**Kick-off: camera robot for studio rental**

A rental company wants a camera robot for film and product shoots: a six-axis arm that travels on a 10 m floor track and repeats the same move, take after take. Its crews rebuild the rig in a new studio most weeks. We plan 20 a year.

**Camera**
- Payload 16 kg, centre of mass up to 100 mm in front of the tool flange and 80 mm off its axis.
- Flange to ISO 9409-1-50-7-M6. Cameras come on a 50 mm dovetail plate, 68 mm over its stop lugs. The plate must not slide out if the clamp is left loose.
- Power, lens control and video must reach the forearm.

**Movement**
- Reach 2013 mm, from the arm's upright axis to the wrist centre. The arm must turn a full circle.
- At least 7 m of working travel at 2 m/s; camera speed up to 4.5 m/s.
- Passes must overlay within 0.1 mm at the camera.

**Studio**
- Dry indoor floors, uneven by up to 10 mm. Most may not be drilled, so the rig stands free.
- Taken apart, each length of track must pass a 900 mm doorway, lie on a 3 m van floor and weigh no more than 140 kg, for four people. The whole rig stays under 1,000 kg.

**Supply and safety**
- A separate cabinet, already specified, gives 400 V servo outputs, 6 kW in all, and 24 V.
- After a stop or a power cut the camera must not sink. The carriage must stop before the track's ends from full speed.
- Moving cables should last 200 shooting days.

**Making it**
The maker is a machine-building shop with a jobbing foundry nearby. At this volume it can't carry hard moulds or press tools, and two fitters build each rig.

**Design reasoning**

**What 16 kg does at two metres**

I number the axes A1 (upright) to A6 (at the flange). Reach comes from 160 mm between A1 and the shoulder, a 980 mm link, and an 860 mm forearm set 150 mm off the elbow: 160 + 980 + √(860² + 150²) = 2013 mm. The flange is 153 mm beyond the wrist centre, so the payload hangs 253 mm from A5 and 2.09 m from A2.

With the arm straight out, I estimate 40 kg of link at 0.45 m, 42 kg of elbow and forearm at 1.13 m, 10 kg of wrist at 1.87 m and the payload. That is about 1,155 N m on A2. The elbow, A3, carries about 325 N m. The payload puts about 42 N m on A4 and A5: 157 N at 0.265 m, with the camera's side offset. A6 sees 157 N × 0.08 m = 13 N m.

Putting the three wrist motors in the wrist would be simplest. They weigh 2.8 kg each, and moving them 1.04 m further out adds 86 N m to A2 and A3. That eats nearly all the margin under A2's 1,250 N m rating. So they sit behind the elbow and drive through three concentric shafts in the forearm: a 25 mm tube for A4, a 15 mm tube for A5 and an 8 mm shaft for A6. The price is a long train of belts and mitre gears, whose play I'll have to measure.

**Motors and gears**

Seven servos in three sizes keep spares few. Each has a resolver and a spring-applied brake.

- A1: 11 N m through a 23:77 spur pair and a hollow 36:1 cycloidal unit, 120.5:1 in all. At 200°/s the motor turns at 4,020 rpm, under its 4,500.
- A2: the same motor through 141:1, for 1,250 N m at 175°/s and 4,110 rpm.
- A3: 5 N m through 121:1, rated 410 N m.
- A4 and A5: 1.5 N m motors through 80:1 strain wave units, rated 63 and 60 N m. 430°/s needs 5,730 of their 6,000 rpm.
- A6: 50:1, rated 25 N m.

I buy the gear units sealed, with their own output bearings. Two fitters shouldn't be shimming main bearings.

**A track that four people can carry**

Ordinary dolly wheels on tubes would be light, but they only push down. If A2 works at 1,600 N m across the track, rails 560 mm apart see a couple of at least 2.86 kN. About 400 kg rides on them, or 1.96 kN a side, so the far wheels would lift. I use size 25 profile rails, whose blocks hold both ways. The loaded side then takes about 5 kN over two blocks.

Four 2.5 m sections make the 10 m. Each has two hollow 6063 beams of 31 kg. Steel of the same section would put 180 kg into the two beams alone, so aluminium is settled. The profile needs an extrusion die, which is neither a mould nor a press tool, and it serves 400 m a year. The longest span between sleepers is 710 mm. With 2.5 kN in its middle, a beam of about 5.4 × 10⁶ mm⁴ sags 0.05 mm, the same on every pass.

At each joint the rails lap 170 mm onto the next section's beams. Both ends of a butt are then screwed to one milled seat, and the crew only presses them against its wall. Swivel feet can raise a sleeper 12 mm with full thread, or lower it 29 mm.

A 10 m belt would stretch and a long screw would whip, and neither comes apart with the track. A helical rack does. It lies under the inner flange of one beam, clear of boots. A 30-tooth pinion moves the carriage 200 mm a turn, so 2 m/s is 10 rev/s and, through a 5:1 gearbox, 3,000 rpm. The drive is rated for 1.4 kN and peaks at 3.2 kN, or 8 m/s². The soles must then grip with a friction of 3.2/8.8 = 0.36.

**Turning past a full circle**

A fixed stop has width, so it steals part of the circle. On A1 I let a lug on the column push a sliding block 67 mm each way before it stops, which allows ±185°.

Cables wound round the outside would catch on the set. Mine rise through a 50 mm standpipe in A1, in a loose, greased braid clamped only at its two ends, 1.07 m apart along the cables. Above that, two conduits pass the shoulder and elbow in loops laid partly along the joint axes, so that twist takes much of the movement. One carries motor power. The other carries the resolver lines, and the camera lines that end at sockets on the forearm.

**Iron behind, aluminium in front**

Twenty rigs a year suit sand casting: patterns and core boxes only, hollow shapes, 3 mm left on for machining. The base is grey iron, and the column and link ductile iron, which is more than twice as stiff as aluminium in the same outline. From the elbow forward every kilogram counts, so the arm housing and wrist body are A356, and the forearm is turned from 6061 tube. Castings get 1.5° of draft, and bearing seats are bored after casting. The carriage plate is 22 mm S355, laser-cut and milled. The clamps of the cable braid and the wrist covers are printed in PA12, which needs no mould.

At the flange, a jaw with a lever presses the camera plate against a fixed lip. A sprung catch rises 3 mm behind the plate's lugs and holds it with the lever slack.

**Building and mending it**

The sections go together first, then the carriage slides on and the end plates close the track. Base, column, link and arm follow upward. The wrist is built on the bench with its shafts and slides in from the front; pulleys, belts and motors go on from behind. The harness is laid in near the end, which its split clamps allow, and the connector plate then closes the base. It draws out 100 mm with everything plugged in. Two plugged windows give access to the motor belts. Six gauge seats let the crew find each arm axis's zero again after a repair.

**Against the brief**

*Reach and payload:* reach is met, 2013 mm. The other joints hold 16 kg at rest, but A2 has only 8% margin, on estimated masses. So it isn't shown until link, arm and wrist are weighed, and if they are heavier the link must lose weight. Fast moves with the full payload are to be tested.

*Interfaces:* met. The flange has seven M6 threads on a 50 mm circle, the plate's 68 mm lugs lie in a 69 mm gap, and two 8-pin sockets bring power, lens control and video to the forearm.

*Full circle:* met, 370°.

*Travel:* to be measured with the full payload. There are 7.64 m between the first limit switches, which act early to leave room for stopping, as below. Ramps at peak force take 0.25 m at each end, which leaves 7.1 m at a full 2 m/s.

*Camera speed:* the joints meet it, as A1 gives 7.0 m/s at 2.0 m. Whether the rig stands steady at 4.5 m/s is to be tested.

*Overlay within 0.1 mm:* to be tested. The resolvers sit on the motors and can't see play in the rack or wrist gears. The track pinion's teeth alone are cut for 0.12 mm of play, which is too much where a move reverses. It must be set closer to the rack, or the carriage needs a scale of its own, which isn't in the model yet.

*Track loads:* met. A section is 790 mm wide over its feet (limit 900), 2.67 m long with its lapping rails (limit 3), and about 120 kg by estimate (limit 140).

*Whole rig:* about 900 kg by estimate, but the outriggers below may use up the rest, so it is to be weighed with them.

*Uneven floor:* met, 12 mm for the 10 asked.

*Standing free:* to be tested, and possible only for planned moves. The rig tips at 900 × 9.81 × 0.368 = 3.2 kN m if the whole track lifts as one, so the controller holds A2 to 1,600 N m across the track. A2's 3,000 N m peak, and fast swings across, need the sleepers strapped down. On a floor without tie points that is a miss. After an amplifier fault A2's brake may also rock a free track. The sleepers need outriggers, fitted once past the doorway, with feet 0.368 × 3,000/1,600 = 0.69 m from the middle to keep the same margin at A2's peak. A swinging arm also pushes sideways at the shoulder, 0.88 m up, and that must still be worked into both sums. The outriggers must weigh less than the 100 kg still free. I still have to work out how they hold on to the sleepers' narrow tips, and how the 8.8/2 + 3.0/1.38 = 6.6 kN on the loaded side spreads over them. At 0.70 m the tow arm's eye would hang right above those feet, so it reaches 0.90 m out and lays the trailing cables beyond them.

*6 kW:* kept by a limit, at the price of speed. Track and A2 at rated load and full speed want 2.8 + 3.8 = 6.6 kW before losses, so the planner slows any move in which all the motors together would draw more than 6 kW. With the track at 2.8 kW, A2 has 3.2 kW at most, or 147°/s at rated load. At the top of a ramp at peak force the track alone would want 3.2 × 2 = 6.4 kW, and its motor's rotor 0.8 kW more, so the planner eases it from 6/3.6 = 1.7 m/s or sooner. That hardly lengthens the ramp while the arm is still, but an arm that moves fast at the same time could use up the 0.1 m to spare on the travel. Normal moves are to be measured.

*Camera not sinking:* to be tested. Once closed, A2's brake holds 13 × 141 = 1,830 N m against 1,155, A3's 6 × 121 = 726 against 325, and those of A4 and A5 1.9 × 80 = 152 against 42. But if the motors' torque went off just as the brakes drop, the camera could sink a little in that moment. So the cabinet's relay drops the arm's brakes after 1 s and cuts its torque 0.2 s later, four times the 50 ms that I allow a brake to close. In a power cut the cabinet's battery has to feed the motors for those 1.2 s.

*Stopping on the track:* to be tested. The brake gives 2.04 kN, which stops 400 kg, and the motor's rotor that counts as about 50 kg more, in 0.44 m, plus 0.1 m for a 50 ms delay. With flags of 660 mm the second switch would leave 0.55 m, which is hardly any margin. They are 810 mm long, which leaves 0.70 m for the 0.54 m. If the track's amplifier failed to slow the carriage, a brake that dropped only after 1 s, or 2 m, would come too late. So at a limit switch or the stop button the relay cuts the track motor and drops its brake at once. From full speed that puts up to 450 × 2²/2 = 900 J into a brake made for holding, so its wear is to be tested too.

*Cables for 200 days:* to be tested, and my main worry. Most of A1's 185° falls on a short rise, and the conduits bend to a radius of 70 mm, where the thickest cable needs 69. I treat both as wearing parts. Spread over all 1.07 m, A1's twist is 173° a metre, and that cable bears 210. But half of it on the 0.18 m standpipe would be 500. Before release the rise must get longer, or the coil below be shown to take its share.

At peak torque A2's hard stop sees 3,000/0.136 = 22 kN, or 280 N/mm² in its hardened 10 mm dowel, which bears over twice that. The pull on the stops' screws is still to be worked out. The stops are renewed after a crash at speed.

**Open points**

The model that follows still lacks the outriggers, and they hold up its release, as does the twist of A1's cables.

The cabinet is already specified, so I still have to confirm that its relay can switch brakes and torque in the order and at the times given above, and that its battery lasts through them. Until then the rig mustn't run.

design.py (build123d, millimetres) builds the pieces and their assembly, and ends with product, the parts list, where each made piece names the folder of its shop programs. Its other words: bodies: what moves as one, the first standing still; joins: how the copies of a body hold; joints: a tree, each at 0 in the pose drawn; stops: copies that meet at the end of a range; couples: gears, screws, belts and cables; springs: their two ends; order: each copy with the way it comes from, and how far; show: about six seconds of the product at work; yearly: how many are made in a year; spec: the ratings, loads, sizes and flows of such a product; drives: what moves each axis; tools: tool points with their payload; harnesses: wires and cables with their ends, holds and runs, cut to length; tolerances: datums, sizes and fits that matter, by piece. Part 1 of 6:

FILE: design.py
"""Seven-axis camera robot: a six-axis arm of 2013 reach and 16 kg payload on a 10 m rack-driven track."""

import functools
import math
from typing import NamedTuple

from build123d import *


# ---------------------------------------------------------------- axes and pose
A2_OUT, A2_UP, LINK, ARM_OFFSET, FOREARM, HAND = 160, 520, 980, 150, 860, 153
POSE = {"A1": 96, "A2": -127, "A3": 131.5, "A4": 0, "A5": 85.5, "A6": 3}
RANGE = {"A1": (-185, 185), "A2": (-185, 65), "A3": (-138, 175), "A4": (-350, 350), "A5": (-130, 130), "A6": (-350, 350)}

# ---------------------------------------------------------------- threads and fastenings
# Screws are grade 12.9 (button heads 10.9); on carriage and arm they take medium thread lock, as do set screws, studs and plain nuts.
PITCH = {3: 0.5, 4: 0.7, 5: 0.8, 6: 1, 8: 1.25, 10: 1.5, 12: 1.75, 16: 2, 20: 2.5}
CLEARANCE = {3: 3.4, 4: 4.5, 5: 5.5, 6: 6.6, 8: 9, 10: 11, 12: 13.5, 20: 22}
CAP_HEAD = {3: (5.5, 2.5), 4: (7, 3), 5: (8.5, 4), 6: (10, 5), 8: (13, 6), 10: (16, 8), 12: (18, 10), 20: (30, 17)}  # head, key
DRILL_POINT, LEAD_IN, PILOT_PLAY, GLUE_GAP, DRAFT = 140, 0.5, 0.04, 0.025, 1.5
SLOPE = math.tan(math.radians(DRAFT))
PLUG_D, PLUG_L = 10, 8  # DIN 906 taper plug
X, Y, Z = Vector(1, 0, 0), Vector(0, 1, 0), Vector(0, 0, 1)


class Bore(NamedTuple):
    """A hole from its mouth along a way.

    kind: "through", "flat" (counterbore), "seat" (H7), "notch" (a 90 degree cone), "tap" (blind), "nut" (tapped through),
    or, with a fine pitch, "port" (blind) and "fine" (through).
    """
    at: Vector
    way: Vector
    d: float
    depth: float
    kind: str = "through"

    def pitch(self):
        coarse, fine = PITCH.get(self.d), 1 if self.d < 20 else 1.5
        return {"tap": coarse, "nut": coarse, "port": fine, "fine": fine}.get(self.kind)


class Screws(NamedTuple):
    """A pattern of screws. face: the joint face, z toward the heads; grip: what they clamp; sink: depth of the counterbores."""
    face: Location
    spots: list
    d: int
    length: float
    grip: float
    sink: float = 0
    sink_d: float = 0

    def at(self, place):
        return self._replace(face=place * self.face)

    def bores(self, height, d, depth, kind, way=-1):
        return [Bore(point(self.face, x, y, height), heading(self.face, Z * way), d, depth, kind) for x, y in self.spots]

    def clear(self):
        sunk = self.bores(self.grip + self.sink, self.sink_d or CAP_HEAD[self.d][0] + 1, self.sink, "flat") if self.sink else []
        return sunk + self.bores(self.grip, CLEARANCE[self.d], self.grip, "through")

    def tapped(self, through=0):
        depth = through or math.ceil(self.length - self.grip + 2 * PITCH[self.d])
        return self.bores(0, self.d, depth, "nut" if through else "tap")

    def heads(self):
        return [self.face * Pos(x, y, self.grip) for x, y in self.spots]

    def nuts(self):
        return [self.face * frame((x, y, 0), -Z) for x, y in self.spots]


def frame(origin, z=Z, x=None):
    """A place whose z points the given way."""
    return Plane(origin, x_dir=x or (Y if abs(Vector(z).X) > 0.9 else X), z_dir=z).location


def point(place, x=0, y=0, z=0):
    return (place * Pos(x, y, z)).position


def heading(place, way):
    return point(place, *way) - place.position


def polar(r, angle):
    return r * math.cos(math.radians(angle)), r * math.sin(math.radians(angle))


def circle_of(d, count, first=0):
    return [polar(d / 2, first + 360 * k / count) for k in range(count)]


def grid(xs, ys):
    return [(x, y) for x in xs for y in ys]


def both(v, middle=0):
    return middle - v, middle + v


def row_of(count, pitch):
    return [(k - (count - 1) / 2) * pitch for k in range(count)]


class Servo(NamedTuple):
    """A servo motor: flange face on z = 0, shaft toward +z, sockets on its +x side."""
    side: float
    cap: float
    length: float
    flange: float
    pilot: float
    circle: float
    screw: int
    screw_length: int
    shaft: float
    shaft_length: float
    key: float
    socket: float
    sockets: list  # (y, z) of the power and the resolver socket
    out: Vector  # the way their plugs come out
    seams: tuple = ()  # z of the joints between end shield, stator and brake housing
    lean: float = 0  # of a pad for angled sockets, round from +x

    def screws(self):
        return Screws(frame((0, 0, 0), -Z), circle_of(self.circle, 4, 45), self.screw, self.screw_length, self.flange)

    def elbow(self, k):
        return Rot(0, 0, self.lean) * Pos(self.side / 2 + self.socket * (1 if self.lean else 0.75), *self.sockets[k])

    def mouth(self, k):
        return point(self.elbow(k)) + self.out * self.socket


class Reducer(NamedTuple):
    """A closed gear unit: its flange seats on z = 0 with the pilot below, and the output face looks toward +z."""
    pilot: float
    below: float
    flange_d: float
    flange: float
    nose: float
    output: float
    top: float
    input: float
    ratio: float


class Mitre(NamedTuple):
    """A mitre gear. back, fixing: of its hub and of its pin or key, from the apex; twist: of spiral teeth from toe to heel."""
    module: float
    teeth: int
    face: float
    hub: float
    back: float
    hole: float
    fixing: float
    twist: float = 0


BIG_SERVO = Servo(126, 100, 210, 12, 110, 145, 8, 25, 24, 50, 8, 26, [(0, -150), (0, -188)], Y, (-24, -116))
MID_SERVO = Servo(96, 84, 180, 10, 80, 100, 6, 20, 19, 40, 6, 26, [(-17, -140), (17, -140)], Z, lean=30)
SMALL_SERVO = Servo(66, 63, 180, 8, 50, 70, 5, 20, 14, 40, 5, 20, [(-14, -160), (14, -160)], Z)
SERVO_PILOT, SOCKET_POST = 3, 14.5
A1_GEAR = Reducer(250, 6, 336, 18, 250, 190, 94, 76, 36)
A2_GEAR = Reducer(204, 24, 252, 15, 206, 194, 47, 40, 141)
A3_GEAR = Reducer(128, 36, 160, 14, 132, 116, 34, 32, 121)
A4_GEAR = Reducer(82, 24, 114, 18, 114, 90, 21, 38, 80)
A5_GEAR = Reducer(86, 0, 86, 20, 66, 60, 27, 15, 80)
A6_GEAR = Reducer(32, 3, 76, 27, 57, 54, 33, 8, 50)

# ---------------------------------------------------------------- track
SECTION, SECTIONS, TRACK_END, GAUGE = 2500, 4, 1790, 560
BEAM_L, RACK_L = SECTION - 1, SECTION - 0.4  # only the rails' ground ends butt
SECTION_X = [TRACK_END - SECTION * (k + 0.5) for k in range(SECTIONS)]
TRACK_START = TRACK_END - SECTION * SECTIONS
SLEEPER_Z, SLEEPER_W, SLEEPER_T, SLEEPER_TIP, FOOT_SPAN = 62, 100, 25, 24, 736
BEAM_SEAT, RAIL_SEAT, SEAT_PLAY, BEAM_STOCK = 2, 3.5, 1, 0.8  # depths of the milled seats; each has its datum wall toward -y
END_SLEEPERS, SLEEPERS = (950, 240, -370, -1030), (820, 240, -370, -1030)  # from a section's middle; the first stands back from a joint
FOOT_D, FOOT_H, FOOT_STEM, FOOT_TOP, SOLE_D, SOLE_T = 54, 20, 12, 99, 50, 2
BEAM_Z, BEAM_W, BEAM_H, BEAM_WEB, BEAM_STEP = SLEEPER_Z + SLEEPER_T - BEAM_SEAT, 90, 107, 21, 29
BEAM_FOOT, BEAM_STEP_Z, BEAM_HEAD, CHANNEL_W, CHANNEL_Z, WEB_WALL, BEAM_ROOF = 30, 46, 83, 54, 91, 11, 15
BEAM_HALF = [(45, 0), (45, 12), (42, 14), (42, 19), (45, 21), (45, 28), (43, BEAM_FOOT), (BEAM_STEP, BEAM_FOOT), (BEAM_STEP, BEAM_STEP_Z),
             (BEAM_WEB, BEAM_STEP_Z), (BEAM_WEB, BEAM_HEAD), (45, BEAM_HEAD), (45, 102), (40, BEAM_H), (CHANNEL_W / 2, BEAM_H), (CHANNEL_W / 2, CHANNEL_Z + RAIL_SEAT)]
VOID_HALF = [(27, 11), (27, 19), (18, 24), (18, 34), (BEAM_WEB - WEB_WALL, 42), (BEAM_WEB - WEB_WALL, CHANNEL_Z - BEAM_ROOF)]
BEAM_BOLT_Y = 36
RAIL_W, RAIL_H, RAIL_WAIST, BLOCK_L, BLOCK_W, BLOCK_H, BLOCK_GAP = 23, 22, 17, 104, 48, 36, 5.5  # size 25 profile rail, low block
RAIL_HOLE, RAIL_SCREWS = 7, Screws(Pos(0, 0, 0), grid(row_of(42, 60), [0]), 6, 25, 13, 9)
# Each rail laps onto the next section's beam, so that both ends of a butt are screwed to one seat against one datum wall
RAIL_LAP, SEAT_BAND, GAUGE_BAND = 170, 0.04, 0.05  # the bands are what the seats of rails and of beams keep to their datums
RAIL_CUT = SECTION / 2 - RAIL_LAP  # the first rail ends here, and a short one fills the track's far end
OWN_SCREWS, LAP_SCREWS = (RAIL_SCREWS._replace(spots=[s for s in RAIL_SCREWS.spots if (s[0] > RAIL_CUT) == laps]) for laps in (False, True))
RAIL_PLACE, LAP_PLACE = (Pos(x, 0, CHANNEL_Z) for x in (RAIL_LAP, RAIL_LAP - SECTION))
RACK_SIDE, RACK_MODULE, RACK_TEETH, PINION_TEETH, BACKLASH = 24, 2, 375, 30, 0.12
RACK_PITCH = SECTION / RACK_TEETH
HELIX = math.degrees(math.acos(math.pi * RACK_MODULE / RACK_PITCH))
RACK_SEAT = Pos(0, -BEAM_WEB, BEAM_HEAD - RACK_SIDE / 2)
RACK_SCREWS = Screws(frame((0, 0, -2), Y), grid(row_of(10, 250), [0]), 6, 50, 2 * BEAM_WEB)  # from behind, under the cover strip
RACK_DOWEL = (6, 50)  # one, in the middle, as beam and rack grow unlike; reamed through both once the rack is set in pitch with a gauge
STRIP_L, STRIP_T, STRIP_Z = 2390, 2, (31, 82)
STRIP_SPOTS = grid((-1184, -602, 130, 848, 1184), [39])
CLAMP_X, CLAMP_W, CLAMP_STEPS = (-1117, -480, 93, 748), 12, [(-52, 14), (-12, 5), (24, 0)]  # x from its bolt, height
CLAMP_Y = BEAM_STEP + STRIP_T + CLAMP_W / 2  # the clamps keep the strip's lower edge against the beam
CLAMP_BOLT = Screws(frame((0, 0, CLAMP_STEPS[1][1]), -Z), [(0, 0)], 6, 50, CLAMP_STEPS[1][1] + BEAM_FOOT)
JOINT_L, JOINT_T, JOINT_Y, KEY_L, KEY_W, KEY_T = 200, 10, (-71, 45), 110, 24, 14
JOINT_SCREWS = Screws(frame((0, 0, 0), -Z), grid((-80, -35, 35, 80), [0]), 8, 20, JOINT_T)
KEY_SCREWS = Screws(Pos(0, -(BEAM_W + KEY_W) / 2, 0), grid(row_of(4, 26), [0]), 6, 16, 8, 6)
JOINER_L, JOINER_H, JOINER_T, JOINER_Z = 42, 50, 18, 56
JOINER_REBATE = (BEAM_STEP_Z + 1 - JOINER_Z, BEAM_STEP - BEAM_WEB + 0.3)  # it clears the beam's step, so that only the web bears: up to, depth
WEB_SCREWS, STEP_SCREWS = (Screws(Pos(0, 0, z), grid(both(11), [y]), 5, length, JOINER_T - z - 5, 5) for y, z, length in ((16, 0, 25), (-17, BEAM_STEP - BEAM_WEB, 16)))
END_T, BUFFER_D, BUFFER_L, BUFFER_Z, BUFFER_STUD = 10, 22, 20, 125, 6
END_SCREWS = Screws(Pos(0, 0, 0), [*grid(both(BEAM_BOLT_Y), [94]), *grid(both(BEAM_BOLT_Y), [9])], 8, 25, END_T)
END_RELIEF, RELIEF_T = [(56, 57), (56, 85), (14, 85), (14, 114, 4.2)], 1  # clears the ends of rack and rail
FLAG_L, FLAG_W, FLAG_T, FLAG_X, FLAG_Y = 810, 16, 2, (565, -430), -37  # under all three switches over the last 700 of the travel
TRACK_STUD = Pos(0, 60, END_T)  # for the track's earth lead

# ---------------------------------------------------------------- carriage
BAR_TOP, BAR_SEAT = 220, 1
PLATE_X, PLATE_L, PLATE_W, PLATE_T, PLATE_Z = 147.5, 785, 624, 22, BAR_TOP - BAR_SEAT
PLATE_TOP = PLATE_Z + PLATE_T
BAR_L, BAR_W, BAR_H, BAR_ROOF, BAR_GROOVE, BLOCK_X = 775, 62, 24, 8, (27, 4), both(285)
BLOCK_POCKET, BAR_RECESSES, BAR_RECESS = (BLOCK_L + 12, 6.5), [(-345, -70), (-5, 225)], (2, 9)  # length, corner; spans; depth, height
NIPPLE_X, NIPPLE_DROP, NIPPLE_THREAD, NIPPLE_WAY = 45.5, 6, 4, 10  # in the side of a block's end cap, behind a hole in the bar
BLOCK_SCREWS = Screws(Pos(0, 0, 0), grid(both(25), both(17.5)), 6, 16, BAR_ROOF)
BAR_SCREWS = Screws(Pos(0, 0, 0), grid(row_of(4, 246), [0]), 10, 25, 11 - BAR_SEAT, 11)
BAR_PLACES = [Pos(PLATE_X, y, BAR_TOP) for y in both(GAUGE / 2)]
TRAVEL = both((SECTION * (SECTIONS - 1) + BEAM_L - BAR_L) / 2 - BUFFER_L, (TRACK_START + TRACK_END) / 2 - PLATE_X)
RISER_L, RISER_W, RISER_H, RISER_SHIFT = 125, 50, 119, 20
BASE_SCREWS = Screws(Pos(0, 0, 0), grid(both(163), both(137)), 20, 50, 20, 3)
RISER_PLACES = [Pos(x + RISER_SHIFT, y, PLATE_TOP) for x, y in BASE_SCREWS.spots]
RISER_SCREWS = Screws(frame((0, 0, 0), -Z), grid(both(35), [0]), 12, 40, PLATE_T)
DOWEL_D, DOWEL_L, DOWEL_X = 12, 28, 20
DRIVE_AT = Pos(400, GAUGE / 2 - BEAM_WEB - RACK_SIDE + RACK_MODULE - PINION_TEETH * RACK_PITCH / (2 * math.pi), PLATE_TOP)
DRIVE_L, DRIVE_W, DRIVE_T = 180, 130, 15
GEARBOX_SIDE, GEARBOX_H, GEARBOX_PILOT, GEARBOX_NECK, GEARBOX_SHAFT, GEARBOX_KEY, GEARBOX_RATIO = 120, 112, 84, 56, 32, 10, 5
PINION_TOP, PINION_W, WASHER_D, WASHER_T = -91, 25, 44, 5  # below the gearbox's flange
DRIVE_WASHER = (20, 10.5, 2)
DRIVE_SCREWS = Screws(Pos(0, 0, 0), grid(both(75), both(30)), 10, 30, DRIVE_T + DRIVE_WASHER[2])
GUARD_BORE, GUARD_WALL, GUARD_H, GUARD_FLANGE, GUARD_MOUTH = 98, 3, 101, 140, 26
GUARD_SCREWS = Screws(frame((0, 0, 0), -Z), [polar(61, a) for a in row_of(3, 80)], 5, 12, 4).at(Rot(0, 0, -90))
GEARBOX_FLANGE, GEARBOX_SCREWS = 12, Screws(frame((0, 0, 0), -Z), circle_of(138, 4, 45), 8, 16, 6, 9)
WASHER_SCREW = Screws(frame((0, 0, PINION_TOP - PINION_W), -Z), [(0, 0)], 10, 25, WASHER_T)
SWITCH_X, SWITCH_Y, SWITCH_D, SWITCH_Z, SWITCH_L = (170, 215, 260), 241, 12, 197, 80
TOW, TOW_W, TOW_T, TOW_ROOT, TOW_REACH, TOW_ANGLE = Pos(517, 110, PLATE_TOP), 50, 10, 200, 690, 28
TOW_TIP = Pos(0, TOW_ROOT) * Rot(0, 0, 90 - TOW_ANGLE) * Pos(TOW_REACH, 0)  # x along the arm
TOW_HOLDER, TOW_EYE, TOW_SCREWS = TOW_TIP * Pos(-80, 0, TOW_T), (-22, 12), Screws(Pos(0, 0, 0), grid([0], (16, 140)), 10, 25, TOW_T)

# ---------------------------------------------------------------- base
STOCK = 3  # left on the castings' faces for machining
DRUM_R, DRUM_H, DRUM_BORE, DECK, DECK_T = 185, 271, 171, 180, 20
FOOT_X, FOOT_HALF, FOOT_T, FOOT_CORNER, FOOT_BLEND = (-190, 235), 165, 22, 22, 8
BOX_HALF, BOX_H, BOX_WALL, BOX_FLOOR, WINDOW = 118, 262, 14, 19, (180, 190, 135)  # window: width, height, its middle above the foot
DECK_RIM_D, DECK_RIM = 216, DECK + 1.5  # the rim round the carrier's seat is faced, so that the reducer's case turns clear of it
COLUMN_Z = DECK + A1_GEAR.top
A1_SEAT = frame((0, 0, COLUMN_Z), -Z)
A1_OUT_SCREWS = Screws(Pos(0, 0, A1_GEAR.top), circle_of(156, 12, 15), 12, 40, DECK_T - 2, 3, 22)
A1_CASE_SCREWS = Screws(frame((0, 0, 0), -Z), [polar(158, a) for a in (-128, -104, -76, -53, -30, 30, 52, 74, 96, 180)], 12, 30, 13, 52, 42)
JACK_HOLES, DECK_HOLES = [polar(156, a) for a in (-90, 110, 168)], [Pos(x, y, DECK - 6) for x, y in grid(both(116), both(45))]  # tooling holes
DRAIN_D, DRAIN_X, DRAIN_Y, WEEP_D, WEEP_HOLES = 8, both(60), (176, 148), 5, grid(both(125), both(30))  # the deck drains outward through the drum
EDGE_SCREW = Screws(frame((FOOT_X[0], 0, 0), -X) * Rot(DRAFT, 0, 0), [(0, -14)], 6, 10, 0)
SHEET_T, MOUTH, FLOOR = 3, (280, 186, 50), (320, 218, 60)  # length, width, corner
FLOOR_SCREWS = Screws(frame((0, 0, 0), -Z), grid(both(70), both(101)) + grid(both(150), [0]), 5, 12, SHEET_T)
BOARD_AT, BOARD_L, BOARD_W, BOARD_T, STANDOFF_H = (0, 42), 170, 80, 1.6, 10
BOARD_SCREWS = Screws(Pos(0, 0, 0), grid(both(BOARD_L / 2 - 5), both(BOARD_W / 2 - 5)), 3, 6, BOARD_T)
PANEL_W, PANEL_H = 216, 226
PANEL = frame((FOOT_X[1], 0, WINDOW[2]), X)
PANEL_SCREWS = Screws(Pos(0, 0, 0), grid(both(99), (-85, 0, 85)), 5, 12, SHEET_T)
POWER_AT, POWER_CUT, CAMERA_AT, GLAND_AT = (15, -62), (112, 35), [(18, -26), (-8, -26)], [(38, 40), (72, 8)]  # on the plate
DATA_AT, LIMIT_AT, PANEL_STUD = (-70, -25), (-70, 10), frame((70, -25, 0), -Z)
POWER_FLANGE = (140, 43, 4)  # rectangular connector, size 24 B
POWER_SCREWS = Screws(Pos(0, 0, -SHEET_T), grid(both(65), both(16)), 4, 12, POWER_FLANGE[2] + SHEET_T)
EYE_SEAT, EYE_DROP, EYE_BORE, EYE_RIM = Pos(-108, -30, DECK - DECK_T) * Rot(0, 0, 17), 80, 50, 16  # the loom's guide
EYE_SCREWS = Screws(frame((0, 0, 0), -Z), grid([0], both(22)), 5, 12, 5)
STOP_X, STOP_FOOT, STOP_FOOT_T, STOP_NOSE, STOP_H, STOP_TRAVEL = 206, (34, 52), 8, (26, 20), 46, 67  # trailing stop
GUIDE_W, GUIDE_L, GUIDE_T, STOP_HEAD, STOP_FILLET = 44, 228, 17, 8, 4.2
GUIDE_SCREWS = Screws(Pos(0, 0, 0), grid(both(10), both(104)), 8, 20, 8, GUIDE_T - 8)
SLEEVE_D, SLEEVE_COLLAR, SLEEVE_GRIP, SLEEVE_BORE, SLEEVE_LEDGE = 58, 66, 0.06, 50, 166
SEAL_D, SEAL_W, SEAL_Z = 72, 8, 326  # in the column's roof, above the oil

# ---------------------------------------------------------------- column
COLUMN_R, COLUMN_RIM, COLUMN_ROOF, NECK_BLEND = 178, 306, 338, 12
COLUMN_DISC = [(0, COLUMN_Z), (COLUMN_R, COLUMN_Z), (COLUMN_R, COLUMN_RIM - 4), (COLUMN_R - 5, COLUMN_RIM), (135, 313, 40), (95, COLUMN_ROOF - 2, 40), (0, COLUMN_ROOF + 6)]
GEAR_ROOM = [(0, COLUMN_Z - 20), (120, COLUMN_Z - 20), (118, 294), (86, 322), (0, 326)]
NECK = [(300, 20, 160, 80), (330, 34, 160, 62), (360, 40, 162, 46), (395, 40, 190, 40), (440, 44, 210, 24), (480, 50, 200, 10)]  # z, x from, x to, half width
RING_R, RING_Y, A2_MOTOR_Y, MOTOR_WELL = 135, (-48, 4), -6, 176
A2_AXIS = Pos(A2_OUT, 0, A2_UP) * frame((0, 0, 0), Y)
A2_SEAT = frame((A2_OUT, RING_Y[0], A2_UP), -Y)
A2_MOTOR = frame((A2_OUT, A2_MOTOR_Y, A2_UP), -Y, Z)
A2_CASE_SCREWS = Screws(Pos(0, 0, 0), circle_of(229, 20, 9), 10, 25, A2_GEAR.flange - 6, 6)
A2_OUT_SCREWS = Screws(Pos(0, 0, A2_GEAR.top), [polar(88, g + a) for g in (60, 180, 300) for a in row_of(6, 14)], 10, 45, 30, 13)
SPUR_MODULE, SPUR_TEETH, SPUR_Z, SPUR_W, A1_MOTOR_ANGLE, A1_MOTOR_Z = 2, (23, 77), 296, 18, 140, 423
A1_MOTOR = Rot(0, 0, A1_MOTOR_ANGLE) * frame((SPUR_MODULE * sum(SPUR_TEETH) / 2, 0, A1_MOTOR_Z), -Z)
PEDESTAL = [(300, 116, 50), (370, 116, 44), (400, 124, 12), (A1_MOTOR_Z + STOCK, 124, 12)]  # z, side, corner
PINION_WELL, PINION_WEB, PINION_SHANK, WHEEL_BORE = 92, (66, 85), 40.015, 68  # the web, below the motor, carries the bearing that is pressed onto the shank
A1_WHEEL = Pos(0, 0, SPUR_Z) * Rot(0, 0, A1_MOTOR_ANGLE)
WHEEL_SCREWS = Screws(Pos(0, 0, 0), circle_of(84, 6), 6, 30, SPUR_W)
LUG_R, LUG_HALF, LUG_Z = 217, 22, (281, 345)
# The drain, and the filler, which opens beside the pinion: filled until it spills there, the oil just covers the teeth
OIL_PORTS = [(Rot(0, 0, angle) * frame((r, 0, z), X), wall) for angle, r, z, wall in ((155, COLUMN_R, 286, 60), (A1_MOTOR_ANGLE, 158, 319, 30))]
RIM_PLATE, RIM_PLATE_SIZE, RIM_PLATE_HOLE = frame((0, 3 - COLUMN_R, 289), -Y), (36, 26), 10
RIM_PLATE_SCREWS = Screws(Pos(0, 0, 0), grid(both(12), both(7)), 3, 8, SHEET_T)
SHELF_Z, SHELF_T, SHELF_ROOT, SHELF_BEND, TRAY_X, TRAY_Y, TRAY_L, TRAY_RISE = 320, 5, -122, 5, 42, (-294, -234), 132, 10
SHELF_FOLD = frame((TRAY_X, 0, SHELF_Z + SHELF_T + SHELF_BEND), -Y)  # z along the bend's axis
TRAY = Pos(SHELF_FOLD.position) * Rot(0, -TRAY_RISE, 0) * Pos(0, sum(TRAY_Y) / 2, -SHELF_BEND)  # on the top face, where the bend ends
SHELF_NECK = [(18, TRAY_Y[0], 12), (-25, -175, 40), (-25, SHELF_ROOT, 6), (25, SHELF_ROOT, 6), (25, -185, 30), (TRAY_X - 6, TRAY_Y[1], 3)]
TIE_SLOTS, TIE_SLOT, TIE_MOUNT = row_of(3, 15), (6, 12), (22, 14, 8)  # for the crew's own leads: width, depth; length, width, height
SHELF_HOLDER, TIE_MOUNTS = TRAY * Pos(40, 0, 0) * Rot(0, 0, 87), [TRAY * Pos(x, -18, 0) for x in (82, 106)]
TIE_MOUNT_BOLT = Screws(Pos(0, 0, -SHELF_T), [(0, 0)], 5, 16, SHELF_T + 2)
SHELF_SCREWS = Screws(Pos(0, 0, SHELF_Z), grid(both(9), [-134]), 6, 16, SHELF_T)
HOOD = Rot(0, 0, 206) * Pos(150, 0, SHELF_Z)
HOOD_L, HOOD_W, HOOD_H, HOOD_BORE, HOOD_SPLIT = 50, 72, 74, 36, 38  # hood and post are split clamps, so that the loom lays in with its plugs on
CABLE_BUSH, BUSH_RIB = (HOOD_BORE + 1, 31.5, 20), (41, 6)  # the clamps squeeze slit rubber bushes onto the loom at both ends of the length that A1 twists
HOOD_EAVES, HOOD_CHEEK = 62, (28, 4, 20)  # the cheeks shield the loom on its way from the sleeve: length, thickness, lower edge
HOOD_AXIS = Pos(0, 0, HOOD_SPLIT) * Rot(0, 115, 0)
LIMITER = (8, 6.4, 50)  # steel sleeves line up the hood's halves and take the screws' pull off the plastic
HOOD_SCREWS = Screws(Pos(0, 0, 0), grid([0], both(27)), 6, 60, LIMITER[2], HOOD_H - LIMITER[2])
PAD_W, PAD_H, PAD_T, PAD_SQUEEZE = 18, 12, 8, 2  # a rubber pad gives by a quarter, and then the steel shoulder beside it takes the load
A2_STOP, A3_STOP = (55, 127, 149, 11, 52), (18.5, 90, 112, 11, 32)  # direction, inner and outer radius, half angle, height
A2_STOP_SCREWS = Screws(Pos(0, 0, 0), grid([139], both(17)), 8, 45, 33, 19)
A3_STOP_SCREWS = Screws(Pos(0, 0, 0), grid([102], both(11)), 8, 30, 16, 16)
STOP_DOWEL, STOP_DOWEL_IN = (10, 28), 9  # from the block's inner face; it takes the shear, 22 kN at A2 and 10 kN at A3
CONDUITS = {"signal": (26, 35, 18), "power": (23, 31, -18)}  # bore, the holders' bore, off a twin holder's middle
HOLDER_H, HOLDER_W, HOLDER_WALL = 29, 14, 3
CLAMP_SIZES, CLAMP_H = {"Cable clamp": 19.5, "Power clamp": 16, "Signal clamp": 11}, 24
SPOT_D, SPOT_Z, STUD_H = 16, 307, 5
COLUMN_CLAMP = Pos(*JACK_HOLES[1], SPOT_Z) * Rot(0, 0, 30)
ARM_CLAMPS = {name: frame((-32, 62, 112), -Z) * Rot(DRAFT, -3.7, 0) * Pos(0, y, 0) for name, y in (("Signal clamp", 0), ("Power clamp", 28))}
STUDS = {"base": Pos(200, 85, BOX_FLOOR) * Rot(0, 0, 45), "column": Pos(*JACK_HOLES[2], SPOT_Z) * Rot(0, 0, 45),
         "arm": frame((150, 30, 97.2), -Z, -X) * Rot(-DRAFT, 4.9, 0)}  # for the earth wires
HOLDER_SCREWS = Screws(Pos(0, 0, 0), grid(both(17), [0]), 5, 12, 5)
STAND_BOLTS, SHELF_BOLTS = (Screws(Pos(0, 0, -t), HOLDER_SCREWS.spots, 5, length, HOLDER_SCREWS.grip + t) for t, length in ((SHEET_T, 16), (SHELF_T, 20)))

# ---------------------------------------------------------------- link arm
HUB_R, HEAD_R, LINK_WALL, LINK_BLEND = 110, 86, 8, 4
HUB_Y, HEAD_Y = RING_Y[0] - A2_GEAR.top, -110
LINK_BACK = [(200, 98), (400, 80), (570, 72), (720, 73), (860, 80)]  # x, z
LINK_FRONT = [(200, -72), (400, -44), (570, -36), (720, -45), (860, -65)]
LINK_ROWS = [(-125, -146, -100, 110), (0, -152, -100, 110), (200, -184, -106, 92), (400, -212, -118, 72), (570, -220, -124, 64),
             (720, -213, -122, 66), (860, -195, -116, 76), (980, -176, -114, 86), (1085, -160, -114, 86)]  # x, crown, belly, half width
CROWN, HUB_BORE, HUB_RECESS, HUB_COVER_Y, RECESS_D, HEAD_WEB = 15, 110, 140, -128, 126, 18
HUB_DISH, HUB_DISH_Y = 200, -137  # leaves a ridge round the bolt circle
CAM_R, CAM_HALF, CAM_Y = 142, 38.5, (-112, -72)
CAM_ANGLE = 180 - sum(RANGE["A2"]) / 2 - A2_STOP[0]  # opposite the stop block in the middle of the range
CORE_HOLE_X, CORE_HOLE_D = 570, 40
LINK_BOSS_X, LINK_BOSS_Y, LINK_BOSS_D = 376, (-203, -213), 48
LINK_SCREW = Screws(frame((106, -163, -44), -Y), [(0, 0)], 8, 16, 0, 6, 15)  # shuts a fixing hole for accessories
HUB_COVER_SCREWS = Screws(Pos(0, 0, 0), circle_of(125, 3, 60), 4, 10, SHEET_T)
LINK_HOLDERS = [frame((165, -187, 0), -Y), frame((745, -213, 0), -Y)]  # the seats of the lower holder, and of the upper one's stand
LOW_HOLDER, STAND = LINK_HOLDERS[0] * Pos(0, 3, 0) * Rot(0, 0, -8), LINK_HOLDERS[1] * Rot(0, 0, -15)
STAND_FOOT, STAND_TAB, STAND_W, STAND_OFFSET, STAND_BEND, STAND_TILT = 21, 64, 30, 12, 4, 25  # it leads the conduits out and over the elbow
STAND_FOLD = frame((STAND_FOOT, 0, SHEET_T + STAND_BEND), -Y)
STAND_TOP = Pos(STAND_FOLD.position) * Rot(0, -STAND_TILT, 0) * Pos(0, 0, -STAND_BEND)
HIGH_HOLDER, STAND_SCREWS = STAND_TOP * Pos(38, STAND_OFFSET, 0), Screws(Pos(0, 0, 0), grid(both(10, -3), [0]), 5, 12, SHEET_T)
A3_SEAT = frame((0, HEAD_Y + A3_GEAR.top, 0), -Y)
A3_OUT_SCREWS = Screws(Pos(0, 0, A3_GEAR.top), [polar(48, g + a) for g in (0, 120, 240) for a in row_of(5, 21)], 8, 35, HEAD_WEB + SHEET_T)
A3_CASE_SCREWS = Screws(Pos(0, 0, 0), circle_of(147, 16), 6, 25, A3_GEAR.flange)
DOG_R, DOG_HALF, DOG_H = (87, 106), 5.5, 22  # cast on the head, it meets the A3 stop block with flat, radial faces
A3_SPIGOT, SPIGOT_L = 60, 4

# ---------------------------------------------------------------- arm housing and forearm
ARM_ROWS = [(-58, 104, 38, 10), (20, 104, 43, 18), (120, 93, 51, 30), (210, 75, 58, 46), (275, 62, 58, 50)]  # x, half width, half height, corner
ARM_WALL, ARM_CREASE, NOSE_D, NOSE_X, NOSE_WALL, NOSE_BORE, BARREL_R, A3_MOTOR_Y = 7, 4, 122, 385, 20, 46, 84, 8
BELT_ROOM, BULKHEAD, SCOOP_X = (186, 48), (-16, -2), (222, 266)
WEB_BLEND = 5  # round the barrel's web, where it meets the floor of the box
ARM_RIB, RIB_WINDOW, RIB_BLEND = (94, 102), (60, 40), 4  # a cross rib over the web's toe leads its load into the side walls
ARM_PANELS = [[(-48, 155), (126, 155), (126, 179), (-48, 175)], [(133, 157), (208, 157), (208, 181), (133, 179)]]  # sunk into each side; the second is the name field
SIDE_SCREWS = Screws(frame((0, -98.5, 0), -Y), grid([-40], (160, 169)), 3, 6, 0, 5, 7)
TOP_BOSSES, BRACKET_X, BRACKET_Y = [(-25, 212), (150, 216)], 232, -86  # x, z
A3_MOTOR_TURN = -30
A3_MOTOR = frame((0, A3_MOTOR_Y, 0), -Y) * Rot(0, 0, A3_MOTOR_TURN)
PLUG_GUARD = Rot(0, 0, MID_SERVO.lean) * frame((0, 0, -MID_SERVO.length), -Z)  # on the motor's end; its prongs hang behind the sockets and take a knock for them
PRONG_X, PRONG_W, PRONG_Y, PRONG_BAR = (70, 86), 9, (-26, 32), (6, 16)  # the bar: from x, height
PLUG_GUARD_SCREWS = Screws(Pos(0, 0, 0), grid((14, 28), [PRONG_Y[0] + PRONG_BAR[1] / 2]), 4, 10, SHEET_T)
ARM_AXIS = frame((0, 0, ARM_OFFSET), X)  # z along the forearm
ARM_REAR, MOTOR_PLATE_T, MOTOR_PITCH, SPACER_L = ARM_ROWS[0][0], 14, 70, 50
MOTOR_X = ARM_REAR - MOTOR_PLATE_T
WRIST_MOTORS = [frame((MOTOR_X - back, y, ARM_OFFSET), X, -Z) for y, back in ((-MOTOR_PITCH, 0), (MOTOR_PITCH, 0), (0, SPACER_L))]
MOTOR_PLATE_SCREWS = Screws(frame((0, 0, 0), -Z), grid(both(33), both(30)), 5, 20, 8, 6)
PLATE_DOWELS = grid(both(MOTOR_PITCH), [30])
BELT_TAKE_UP, NUT_POCKET = 3, (13, 8.1, 7.5)  # the outer motors slide in slots, with captive nuts, to tighten their belts
BELT_WINDOW, BELT_WINDOWS = 25, [Pos(-41, y, ARM_OFFSET + 35) for y in both(52)]  # to lead the belts on and test their tension
BRACKET_SCREWS = Screws(frame((0, BRACKET_Y, 0), -Y), grid(both(15, BRACKET_X), [125]), 6, 16, SHEET_T)
BRACKET_WALL = [(304, 85, 6), (280, 139, 24), (165, 139, 14), (150, 75, 30), (160, 10, 8)]  # x, z, corner
# Its wing is folded in under the arm, so that the conduits arrive at a slant to the elbow's axis, and take much of its turning as twist.
WING_ROOT, WING_SLANT, WING_ANGLE, WING_BEND, WING_SPAN = (192, 50), 60, 45, 4, (-36, 34)
WING_TIP = [(120, 30, 28), (90, 82, 28)]  # from the fold, along it, corner
WING_FOLD = Pos(WING_ROOT[0], BRACKET_Y + WING_BEND, WING_ROOT[1]) * Rot(0, 90 - WING_SLANT, 0)  # z along the bend's axis
WING = WING_FOLD * Rot(0, 0, WING_ANGLE) * frame((0, -WING_BEND, 0), -Y)
FITTINGS = {"signal": (40, (79, 41)), "power": (32, (38, 13))}  # thread, place on the wing
FITTING_CUFF, FITTING_NECK, FITTING_NUT = 22, 10, 6
RING_X, RING_FLANGE, FLARE_X, FOREARM_BORE, RING_PILOT = 410, 10, 680, 76, 82
FOREARM_SKIN = [(NOSE_D / 2, RING_X), (NOSE_D / 2, RING_X + RING_FLANGE), (53, RING_X + RING_FLANGE), (53, 480), (47, 580), (47, 612), (57, 664), (57, FLARE_X)]  # r, x
WAIST_R, FLARE_R, RING_SEAM = min(FOREARM_SKIN)[0], FOREARM_SKIN[-1][0], (NOSE_D - 2, 397, 398.5)
NOSE_SCREWS = Screws(Pos(0, 0, NOSE_X), circle_of(62, 8), 6, 25, 12)
RING_SCREWS = Screws(Pos(0, 0, RING_X), circle_of(114, 16), 4, 20, RING_FLANGE)
FLARE_FLAT, FLARE_POCKET = 45.5, (620, 668)
A4_SEAT = ARM_AXIS * Pos(0, 0, FLARE_X) * Rot(0, 0, 45)
A4_CASE_SCREWS = Screws(frame((0, 0, 0), -Z), [polar(51.5, g + a) for g in (0, 90, 180, 270) for a in both(9)], 5, 20, FLARE_X - FLARE_POCKET[1])
BAND = ARM_AXIS * Pos(0, 0, 590) * Rot(0, 0, 145)
BAND_D, BAND_W, BAND_GAP, BAND_SOCKETS = 118, 20, 1, grid(both(13), [74])
BAND_SCREW = Screws(frame((52.5, -BAND_GAP / 2, BAND_W / 2), Y), [(0, 0)], 4, 16, 8)
SOCKET_PLATE_SCREWS = Screws(Pos(0, 0, BAND_W), [polar(53, a) for a in both(14, 90)], 4, 10, SHEET_T)

# ---------------------------------------------------------------- wrist and its drive train
BEARINGS = {"6908": (40, 62, 12), "6805": (25, 37, 7), "6002": (15, 32, 9), "ET2015": (15, 20, 3.5), "6200": (10, 30, 9), "698": (8, 19, 6), "688": (8, 16, 5),
            "HK1512": (15, 21, 12)}
CIRCLIPS = {8: (7.6, 0.8, 10.6), 10: (9.6, 1, 13.2), 15: (14.3, 1, 18.7), 40: (37.5, 1.75, 46.3)}  # DIN 471: groove, thickness, outside
A4_TUBE, A5_TUBE, A6_SHAFT = (25, 20.1, -44, 690), (15, 10.1, -67, 833), (8, 0, -80, 852)  # outside, bore, from x, to x
A5_BODY, A5_BODY_X, A5_JOURNAL_X, SLIDE_PLAY, RELIEF = 15.875, (375, 785), -28, 0.03, 0.1  # a ball bearing stands against the body's rear shoulder
A4_JOURNAL, A4_BEARING_X, FLOAT = 25.01, (BULKHEAD[0] + 1, NOSE_X + 4), 1  # the inner rings are pressed on; the outer rings have room to slide as the arm warms
A6_BUSH, A6_BUSH_X, GLUE_HOLE = (8, 10, 12), [-22, 262, 552], 1.5  # they keep the long shaft from whirling
MITRE_SHIM, A6_SHIM = (21, 15.1, 1.5), (11, 8.1, 1)  # they set the mesh, and take the thrust to the bearings
A5_SEAL, A6_SEAL, CROSS_SEAL, A5_SEAL_X, HOLDER_RING_X = (28, 15, 7), (12, 8, 3), (14, 8, 4), 796, -70
CUP_GRIP, FLAT, COUPLING_D, COUPLING_HUB, COUPLING_X = 0.024, 0.5, 32, 11, (-113, -69)
COUPLING_SCREWS = [Screws(frame((0.5, 0, x + way * COUPLING_HUB / 2), X), [(11, 0)], 4, 12, 5, 10) for x, way in zip(COUPLING_X, (1, -1))]
TUBE_KEY, TUBE_KEY_L, KEYSEAT = 2, 10, 1.2  # DIN 6885 A, as small as the tubes' walls ask
A4_BELT_X, A5_BELT_X, A6_BELT_Y, BELT_W, PULLEY_TEETH = -38, -51, -53, 9, 24
A4_HUB_X = FLARE_X - A4_GEAR.below - 8
SMALL_MITRE, LARGE_MITRE, TUBE_MITRE = Mitre(1, 20, 4.5, 15, 18, 8, 14.7), Mitre(1.5, 30, 8, 28, 31.5, 15, 28, 16), Mitre(1.5, 30, 8, 28, 42.5, 15, 36, -16)
PINS = {8: (2.5, 14), 15: (3, 28)}  # ISO 8752 spring pins, by their shaft
A6_BEARING_X = FOREARM - SMALL_MITRE.back - A6_SHIM[2] - BEARINGS["698"][2]  # in the nose of the tube's mitre; it locates the A6 shaft both ways
WRIST_REAR = FLARE_X + A4_GEAR.top - FOREARM
WRIST_SKIN = [(58, WRIST_REAR), (58, WRIST_REAR + 10), (48, -128), (37, -105), (31.5, -80), (30.5, -30)]  # r, x
WRIST_AXIS = frame((0, 0, 0), X)
A4_OUT_SCREWS = Screws(Pos(0, 0, A4_GEAR.top), [polar(39, g + a) for g in (0, 180) for a in both(30)], 6, 25, 14)
WRIST_POCKET = ((WRIST_REAR + A4_OUT_SCREWS.grip, -104), (9.5, 29.5), 28, 4.5)  # along, across, floor, corner
NECK_PAD = ((-92, -62), (0, 16), 34)  # along, up, height over the axis
HOLDER_D, HOLDER_FLANGE, HOLDER_SPIGOT, HOLDER_FRONT = 48, (62, 5), 44, -TUBE_MITRE.back - MITRE_SHIM[2]
KNUCKLE_R, KNUCKLE_Y, GEAR_BORE, GEAR_FLOOR = 50, (-32, 52), 54, -18
A5_SEAT = frame((0, 32, 0), Y)
A5_CASE_SCREWS = Screws(Pos(0, 0, 0), [polar(37.5, a) for a in row_of(9, 35)], 4, 25, 16, 4)
A5_OUT_SCREWS = Screws(Pos(0, 0, A5_GEAR.top), circle_of(46, 8), 5, 12, 6)
CHEEK_Y, CHEEK_R, CHEEK_END, DRIVE_TIP, BELT_TIP, COVER_H, COVER_WALL, BELT_POCKET = 65, 48, 99, 26, 38, 16, 2.5, (32, -45)
BLOCK_Y, BLOCK_FRONT, CROSS_X, CROSS_SHAFT_Y, CROSS_SEAT_Y, TRUNNION_Y = (-36, 57), 100, 75, (-72, -8), (-41, -19), (-44, -37)
TRUNNION_END = CROSS_SEAT_Y[0] - 0.5 - CROSS_SEAL[2]  # it holds the seal between the oil bath and the belt
BLOCK_OUTLINE = [(56, -13, 5), (77, -38, 5), (BLOCK_FRONT, -38), (BLOCK_FRONT, 38), (77, 38, 5), (56, 13, 5)]
BLOCK_STEP = 40  # from here to the drive cheek the block has that cheek's outline
CHEEK_DOWELS, CHEEK_DOWEL = grid([71], both(20)), (5, 12)
DRIVE_CHEEK_SCREWS = Screws(frame((0, BLOCK_Y[1], 0), Y), grid((63, 88), both(13)), 5, 16, 4, 4)  # they carry A5's torque by friction
BELT_CHEEK_SCREWS = Screws(frame((0, BLOCK_Y[0], 0), -Y), grid([85], both(24)), 5, 20, 10, 19)
COVER_PLACES = [frame((0, way * CHEEK_Y, 0), Y * way) for way in (1, -1)]
COVER_SCREWS = Screws(Pos(0, 0, 0), grid([19], both(31)), 4, 10, 4, 12, 12)
IDLER_AT, IDLER_THROW, IDLER_COLLAR, IDLER_FLATS = (CROSS_X / 2, 16.8), 1.5, (14, 3.5), (8, 4)  # a ball bearing on an eccentric presses the A6 belt's back
IDLER_CLIP, IDLER_NECK = IDLER_COLLAR[1] + BEARINGS["6200"][2], 2  # a circlip in the neck under the flats keeps the bearing against the collar
IDLER_SCREW = Screws(Pos(0, 0, 0), [(IDLER_THROW, 0)], 4, 25, IDLER_CLIP + IDLER_NECK + IDLER_FLATS[1])
A6_SEAT = frame((BLOCK_FRONT, 0, 0), X)
A6_CASE_SCREWS = Screws(Pos(0, 0, 0), circle_of(66, 8, 22.5), 4, 30, 23, 4)
A6_OUT_SCREWS = Screws(Pos(0, 0, A6_GEAR.top), circle_of(42, 8, 22.5), 4, 16, 9, 11)
FLANGE_D, FLANGE_COLLAR, FLANGE_T, FLANGE_PILOT, FLANGE_CIRCLE, FLANGE_PIN = 63, 66, 22, 31.5, 50, 6  # ISO 9409-1-50-7-M6
MOUNT_SPACER, MOUNT_L, MOUNT_W, MOUNT_T, MOUNT_CORNER, MOUNT_CONE = 10, 88, 68, 22, 3, (34, 30)  # the cone: radius at the top, slope
DOVETAIL, PLATE_LUGS = (50, 6, 60), 68  # width, height and angle for a Manfrotto 501PL plate, and the length over the stop lugs under it
LIP_H, MOUNT_WINDOW = 10, (26, 7, 24, 4)  # the lips end flush with the camera plate; their windows: length, height, off the middle, off the bed
JAW_L, JAW_DROP, JAW_HEEL, JAW_GAP = 14, 14, 2, 2  # the jaw rocks on its heel and presses the camera plate against the far lip
MOUNT_SCREWS = Screws(Pos(0, 0, 0), circle_of(FLANGE_CIRCLE, 4, 45), 6, 25, 17, 13 + LIP_H)
JAW_SCREWS = Screws(frame((DOVETAIL[0] / 2 - JAW_GAP, 0, -6), X), [(0, 0)], 5, 25, (MOUNT_W - DOVETAIL[0]) / 2 + JAW_GAP)
LEVER_HUB, LEVER_L, LEVER_W, LEVER_TURN = (12, 14), 40, 9, 195  # the hub: diameter, height
# The camera plate slides in over a sprung catch, and its lugs then lie between that and a screw's head
CATCH_D, CATCH_L, CATCH_RISE, CATCH_RAMP, CATCH_SOCKET = 6, 12.5, 3, 30, (4, 3.5)

CATCH_Y, CATCH_SPRING, CATCH_SPRING_FREE = (PLATE_LUGS + CATCH_D + 1) / 2, (3.6, 2.9, CATCH_RISE + CATCH_SOCKET[1]), 8
CATCH_SCREW = Screws(frame((0, CATCH_D / 2, 6), Y), [(0, 0)], 3, 8, MOUNT_L / 2 + 0.3 - CATCH_Y - CATCH_D / 2)
PLATE_STOP = Screws(Pos(0, 0, 0), [(0, -PLATE_LUGS / 2 - 4)], 4, 6, 0)

# ---------------------------------------------------------------- mastering
# In the mastering pose each gauge's feeler stands over a notch in the next link. A dial gauge, screwed on in place of the cap, presses it in and finds the lowest point.
MASTERING = {"A1": 0, "A2": -90, "A3": 90, "A4": 0, "A5": 0, "A6": 0}
GAUGE_THREAD, GAUGE_CAP, FEELER_D, FEELER_GAP, NOTCH_D = 8, 14, 3, 2, 4
FEELERS = {"Short": 15, "Medium": 60, "Long": 94}
SHORT_REACH = FEELERS["Short"] + FEELER_GAP
BRIDGE_W, BRIDGE_X, BRIDGE_TOP, POST_D, POST_X = 26, (668, 716), WRIST_SKIN[0][0] + SHORT_REACH, 14, (BLOCK_FRONT - 10, 144)
BRIDGE_SCREWS = Screws(frame((674, FLARE_R, ARM_OFFSET), Y), grid([0], both(7)), 5, 20, 12, BRIDGE_TOP - FLARE_R - 12)
GAUGES = {  # axis: feeler, the link that carries it, the link with the notch, its seat
    "A1": ("Short", "column", "base", Pos(*polar(DRUM_BORE + 4, 63), DRUM_H + SHORT_REACH)),
    "A2": ("Medium", "link", "column", Rot(0, CAM_ANGLE, 0) * frame((130, RING_Y[0] - FEELERS["Medium"] - FEELER_GAP, 0), -Y)),
    "A3": ("Long", "link", "arm", frame((925, point(A3_SEAT).Y - FEELERS["Long"] - FEELER_GAP, 66), -Y)),
    "A4": ("Short", "arm", "wrist", frame((FOREARM + WRIST_REAR + 5, BRIDGE_TOP, ARM_OFFSET), Y)),
    "A5": ("Short", "fork", "wrist", frame((-34, KNUCKLE_Y[0] - SHORT_REACH, 0), -Y)),
    "A6": ("Short", "fork", "flange", frame((HAND - FLANGE_T + 4, FLANGE_COLLAR / 2 + SHORT_REACH, 0), Y))}

# ---------------------------------------------------------------- the links' frames
WORLD = Location()


def link_frames(pose):
    base = Pos(0, 0, PLATE_TOP + RISER_H)
    column = base * Rot(0, 0, 180 + pose["A1"])
    link = column * Pos(A2_OUT, 0, A2_UP) * Rot(0, pose["A2"], 0)
    arm = link * Pos(LINK, 0, 0) * Rot(0, pose["A3"], 0)
    wrist = arm * Pos(FOREARM, 0, ARM_OFFSET) * Rot(pose["A4"], 0, 0)
    hand = wrist * Rot(0, pose["A5"], 0)
    return {"base": base, "column": column, "link": link, "arm": arm, "wrist": wrist, "fork": hand, "flange": hand * frame((HAND, 0, 0), X) * Rot(0, 0, pose["A6"])}


BASE, COLUMN, LINK_ARM, ARM, WRIST, FORK, FLANGE = link_frames(POSE).values()
CUT = Mode.SUBTRACT
SIDE = frame((0, 0, 0), Y)  # z along y


# ---------------------------------------------------------------- features, used inside BuildPart
def rod(d, z0, z1, place=WORLD, mode=Mode.ADD):
    with Locations(place * Pos(0, 0, (z0 + z1) / 2)):
        Cylinder(d / 2, abs(z1 - z0), mode=mode)


def slab(xs, ys, zs, place=WORLD, mode=Mode.ADD):
    with Locations(place * Pos(*(sum(v) / 2 for v in (xs, ys, zs)))):
        Box(*(abs(v[1] - v[0]) for v in (xs, ys, zs)), mode=mode)


def outline(corners, radius=0):
    """A sketch through corners, which are rounded by one radius or by one each."""
    with BuildSketch() as sketch:
        with BuildLine():
            Polyline(*[c[:2] for c in corners], close=True)
        make_face()
        for c in corners:
            if r := c[2] if len(c) > 2 else radius:
                fillet(sketch.vertices().sort_by_distance((*c[:2], 0))[0], r)
    return sketch.sketch


def oblong(xs, ys, radius=0):
    return outline([(xs[0], ys[0]), (xs[1], ys[0]), (xs[1], ys[1]), (xs[0], ys[1])], radius)


def prism(sketch, z0, z1, place=WORLD, mode=Mode.ADD):
    extrude(place * Pos(0, 0, z0) * sketch, z1 - z0, dir=heading(place, Z), mode=mode)


def spun(profile, place=WORLD, mode=Mode.ADD):
    """Revolves corners (r, z) about the z of a place."""
    revolve(place * Plane.XZ.location * outline(profile), Axis(place.position, heading(place, Z)), mode=mode)


def boss(d, z0, z1, place=WORLD, mode=Mode.ADD):
    """A cast boss or pocket, d across at z1 and wider by its draft at z0."""
    spun([(0, z0), (d / 2 + SLOPE * abs(z1 - z0), z0), (d / 2, z1), (0, z1)], place, mode)


def stepped(z, steps, inside=False, edge=LEAD_IN):
    """The corners (r, z) of a shaft or bore that starts at z and has steps (d, up to z), with lead-ins on its standing edges."""
    way, corners = -1 if inside else 1, []
    for k, (d, end) in enumerate(steps):
        low, high = [not 0 <= n < len(steps) or (d - steps[n][0]) * way > 3 * edge for n in (k - 1, k + 1)]
        corners += [(d / 2 - way * edge, z), (d / 2, z + edge)] if low else [(d / 2, z)]
        corners += [(d / 2, end - edge), (d / 2 - way * edge, end)] if high else [(d / 2, end)]
        z = end
    return corners


def turned(outside, inside=None):
    spun(outside + (inside or [(0, outside[0][1]), (0, outside[-1][1])])[::-1])


def drill(bores):
    for d, depth, kind in dict.fromkeys(b[2:] for b in bores):
        r = d / 2
        profile = [(0, 0), (r, 0), (r, depth), (0, depth)]
        if kind == "notch":
            del profile[2]
        if kind in ("tap", "port"):
            pitch = Bore(Z, Z, d, depth, kind).pitch()
            core, floor = r - pitch / 2, depth + 2 * pitch
            profile[3:] = [(core, depth), (core, floor), (0, floor + core / math.tan(math.radians(DRILL_POINT / 2)))]
        if kind == "seat":
            profile[1:2] = [(r + LEAD_IN, 0), (r, LEAD_IN)]
        tool = Solid.revolve((Plane.XZ * outline(profile)).face(), 360, Axis.Z)
        with Locations(*[Plane(b.at, z_dir=b.way) for b in bores if b[2:] == (d, depth, kind)]):
            add(tool, mode=CUT)


def bore(place, d, z0, z1, kind="seat", x=0, y=0):
    """One hole along the z of a place, from z0 to z1."""
    return [Bore(point(place, x, y, z0), heading(place, Z if z1 > z0 else -Z), d, abs(z1 - z0), kind)]


def mirrored(half):
    return half + [(-c[0], *c[1:]) for c in half[::-1]]


def tapered(sketch_at, z0, z1, place=WORLD, mode=Mode.ADD):
    """Lofts a sketch that is given by its inset from z0 to z1, leaning in by the draft."""
    loft([place * Pos(0, 0, z) * sketch_at(SLOPE * abs(z - z0)) for z in (z0, z1)], ruled=True, mode=mode)


def block(xs, ys, radius, z0, z1, place=WORLD, mode=Mode.ADD):
    """A cast block or pocket with draft from z0 to z1."""
    tapered(lambda e: oblong((xs[0] + e, xs[1] - e), (ys[0] + e, ys[1] - e), radius), z0, z1, place, mode)


def lug(xs, ys, radius, half, place=WORLD):
    """A cast block across the parting, with draft both ways."""
    lean = SLOPE * half
    loft([place * Pos(0, 0, z) * oblong((xs[0] + e, xs[1] - e), (ys[0] + e, ys[1] - e), radius) for z, e in ((-half, lean), (0, 0), (half, lean))], ruled=True)


def square(side, corner):
    return oblong(both(side / 2), both(side / 2), corner)


def hexagon(across_flats):
    return outline(circle_of(across_flats / math.cos(math.pi / 6), 6))


def flank(module, teeth, helix=0, backlash=BACKLASH):
    """Radius and half angle, in degrees, of an involute tooth at its root, two places between and its tip."""
    slant = math.cos(math.radians(helix))
    pitch_r, pressure = module * teeth / slant / 2, math.atan(math.tan(math.radians(20)) / slant)
    base_r, root, tip = pitch_r * math.cos(pressure), pitch_r - 1.25 * module, pitch_r + module
    involute = lambda r: math.tan(a := math.acos(min(base_r / r, 1))) - a
    half = (math.pi / 2 - backlash / 2) / teeth + involute(pitch_r)
    start = max(base_r, root + 0.25 * module)
    return [(r, math.degrees(half - involute(r))) for r in (root, start, (start + tip) / 2, tip)]
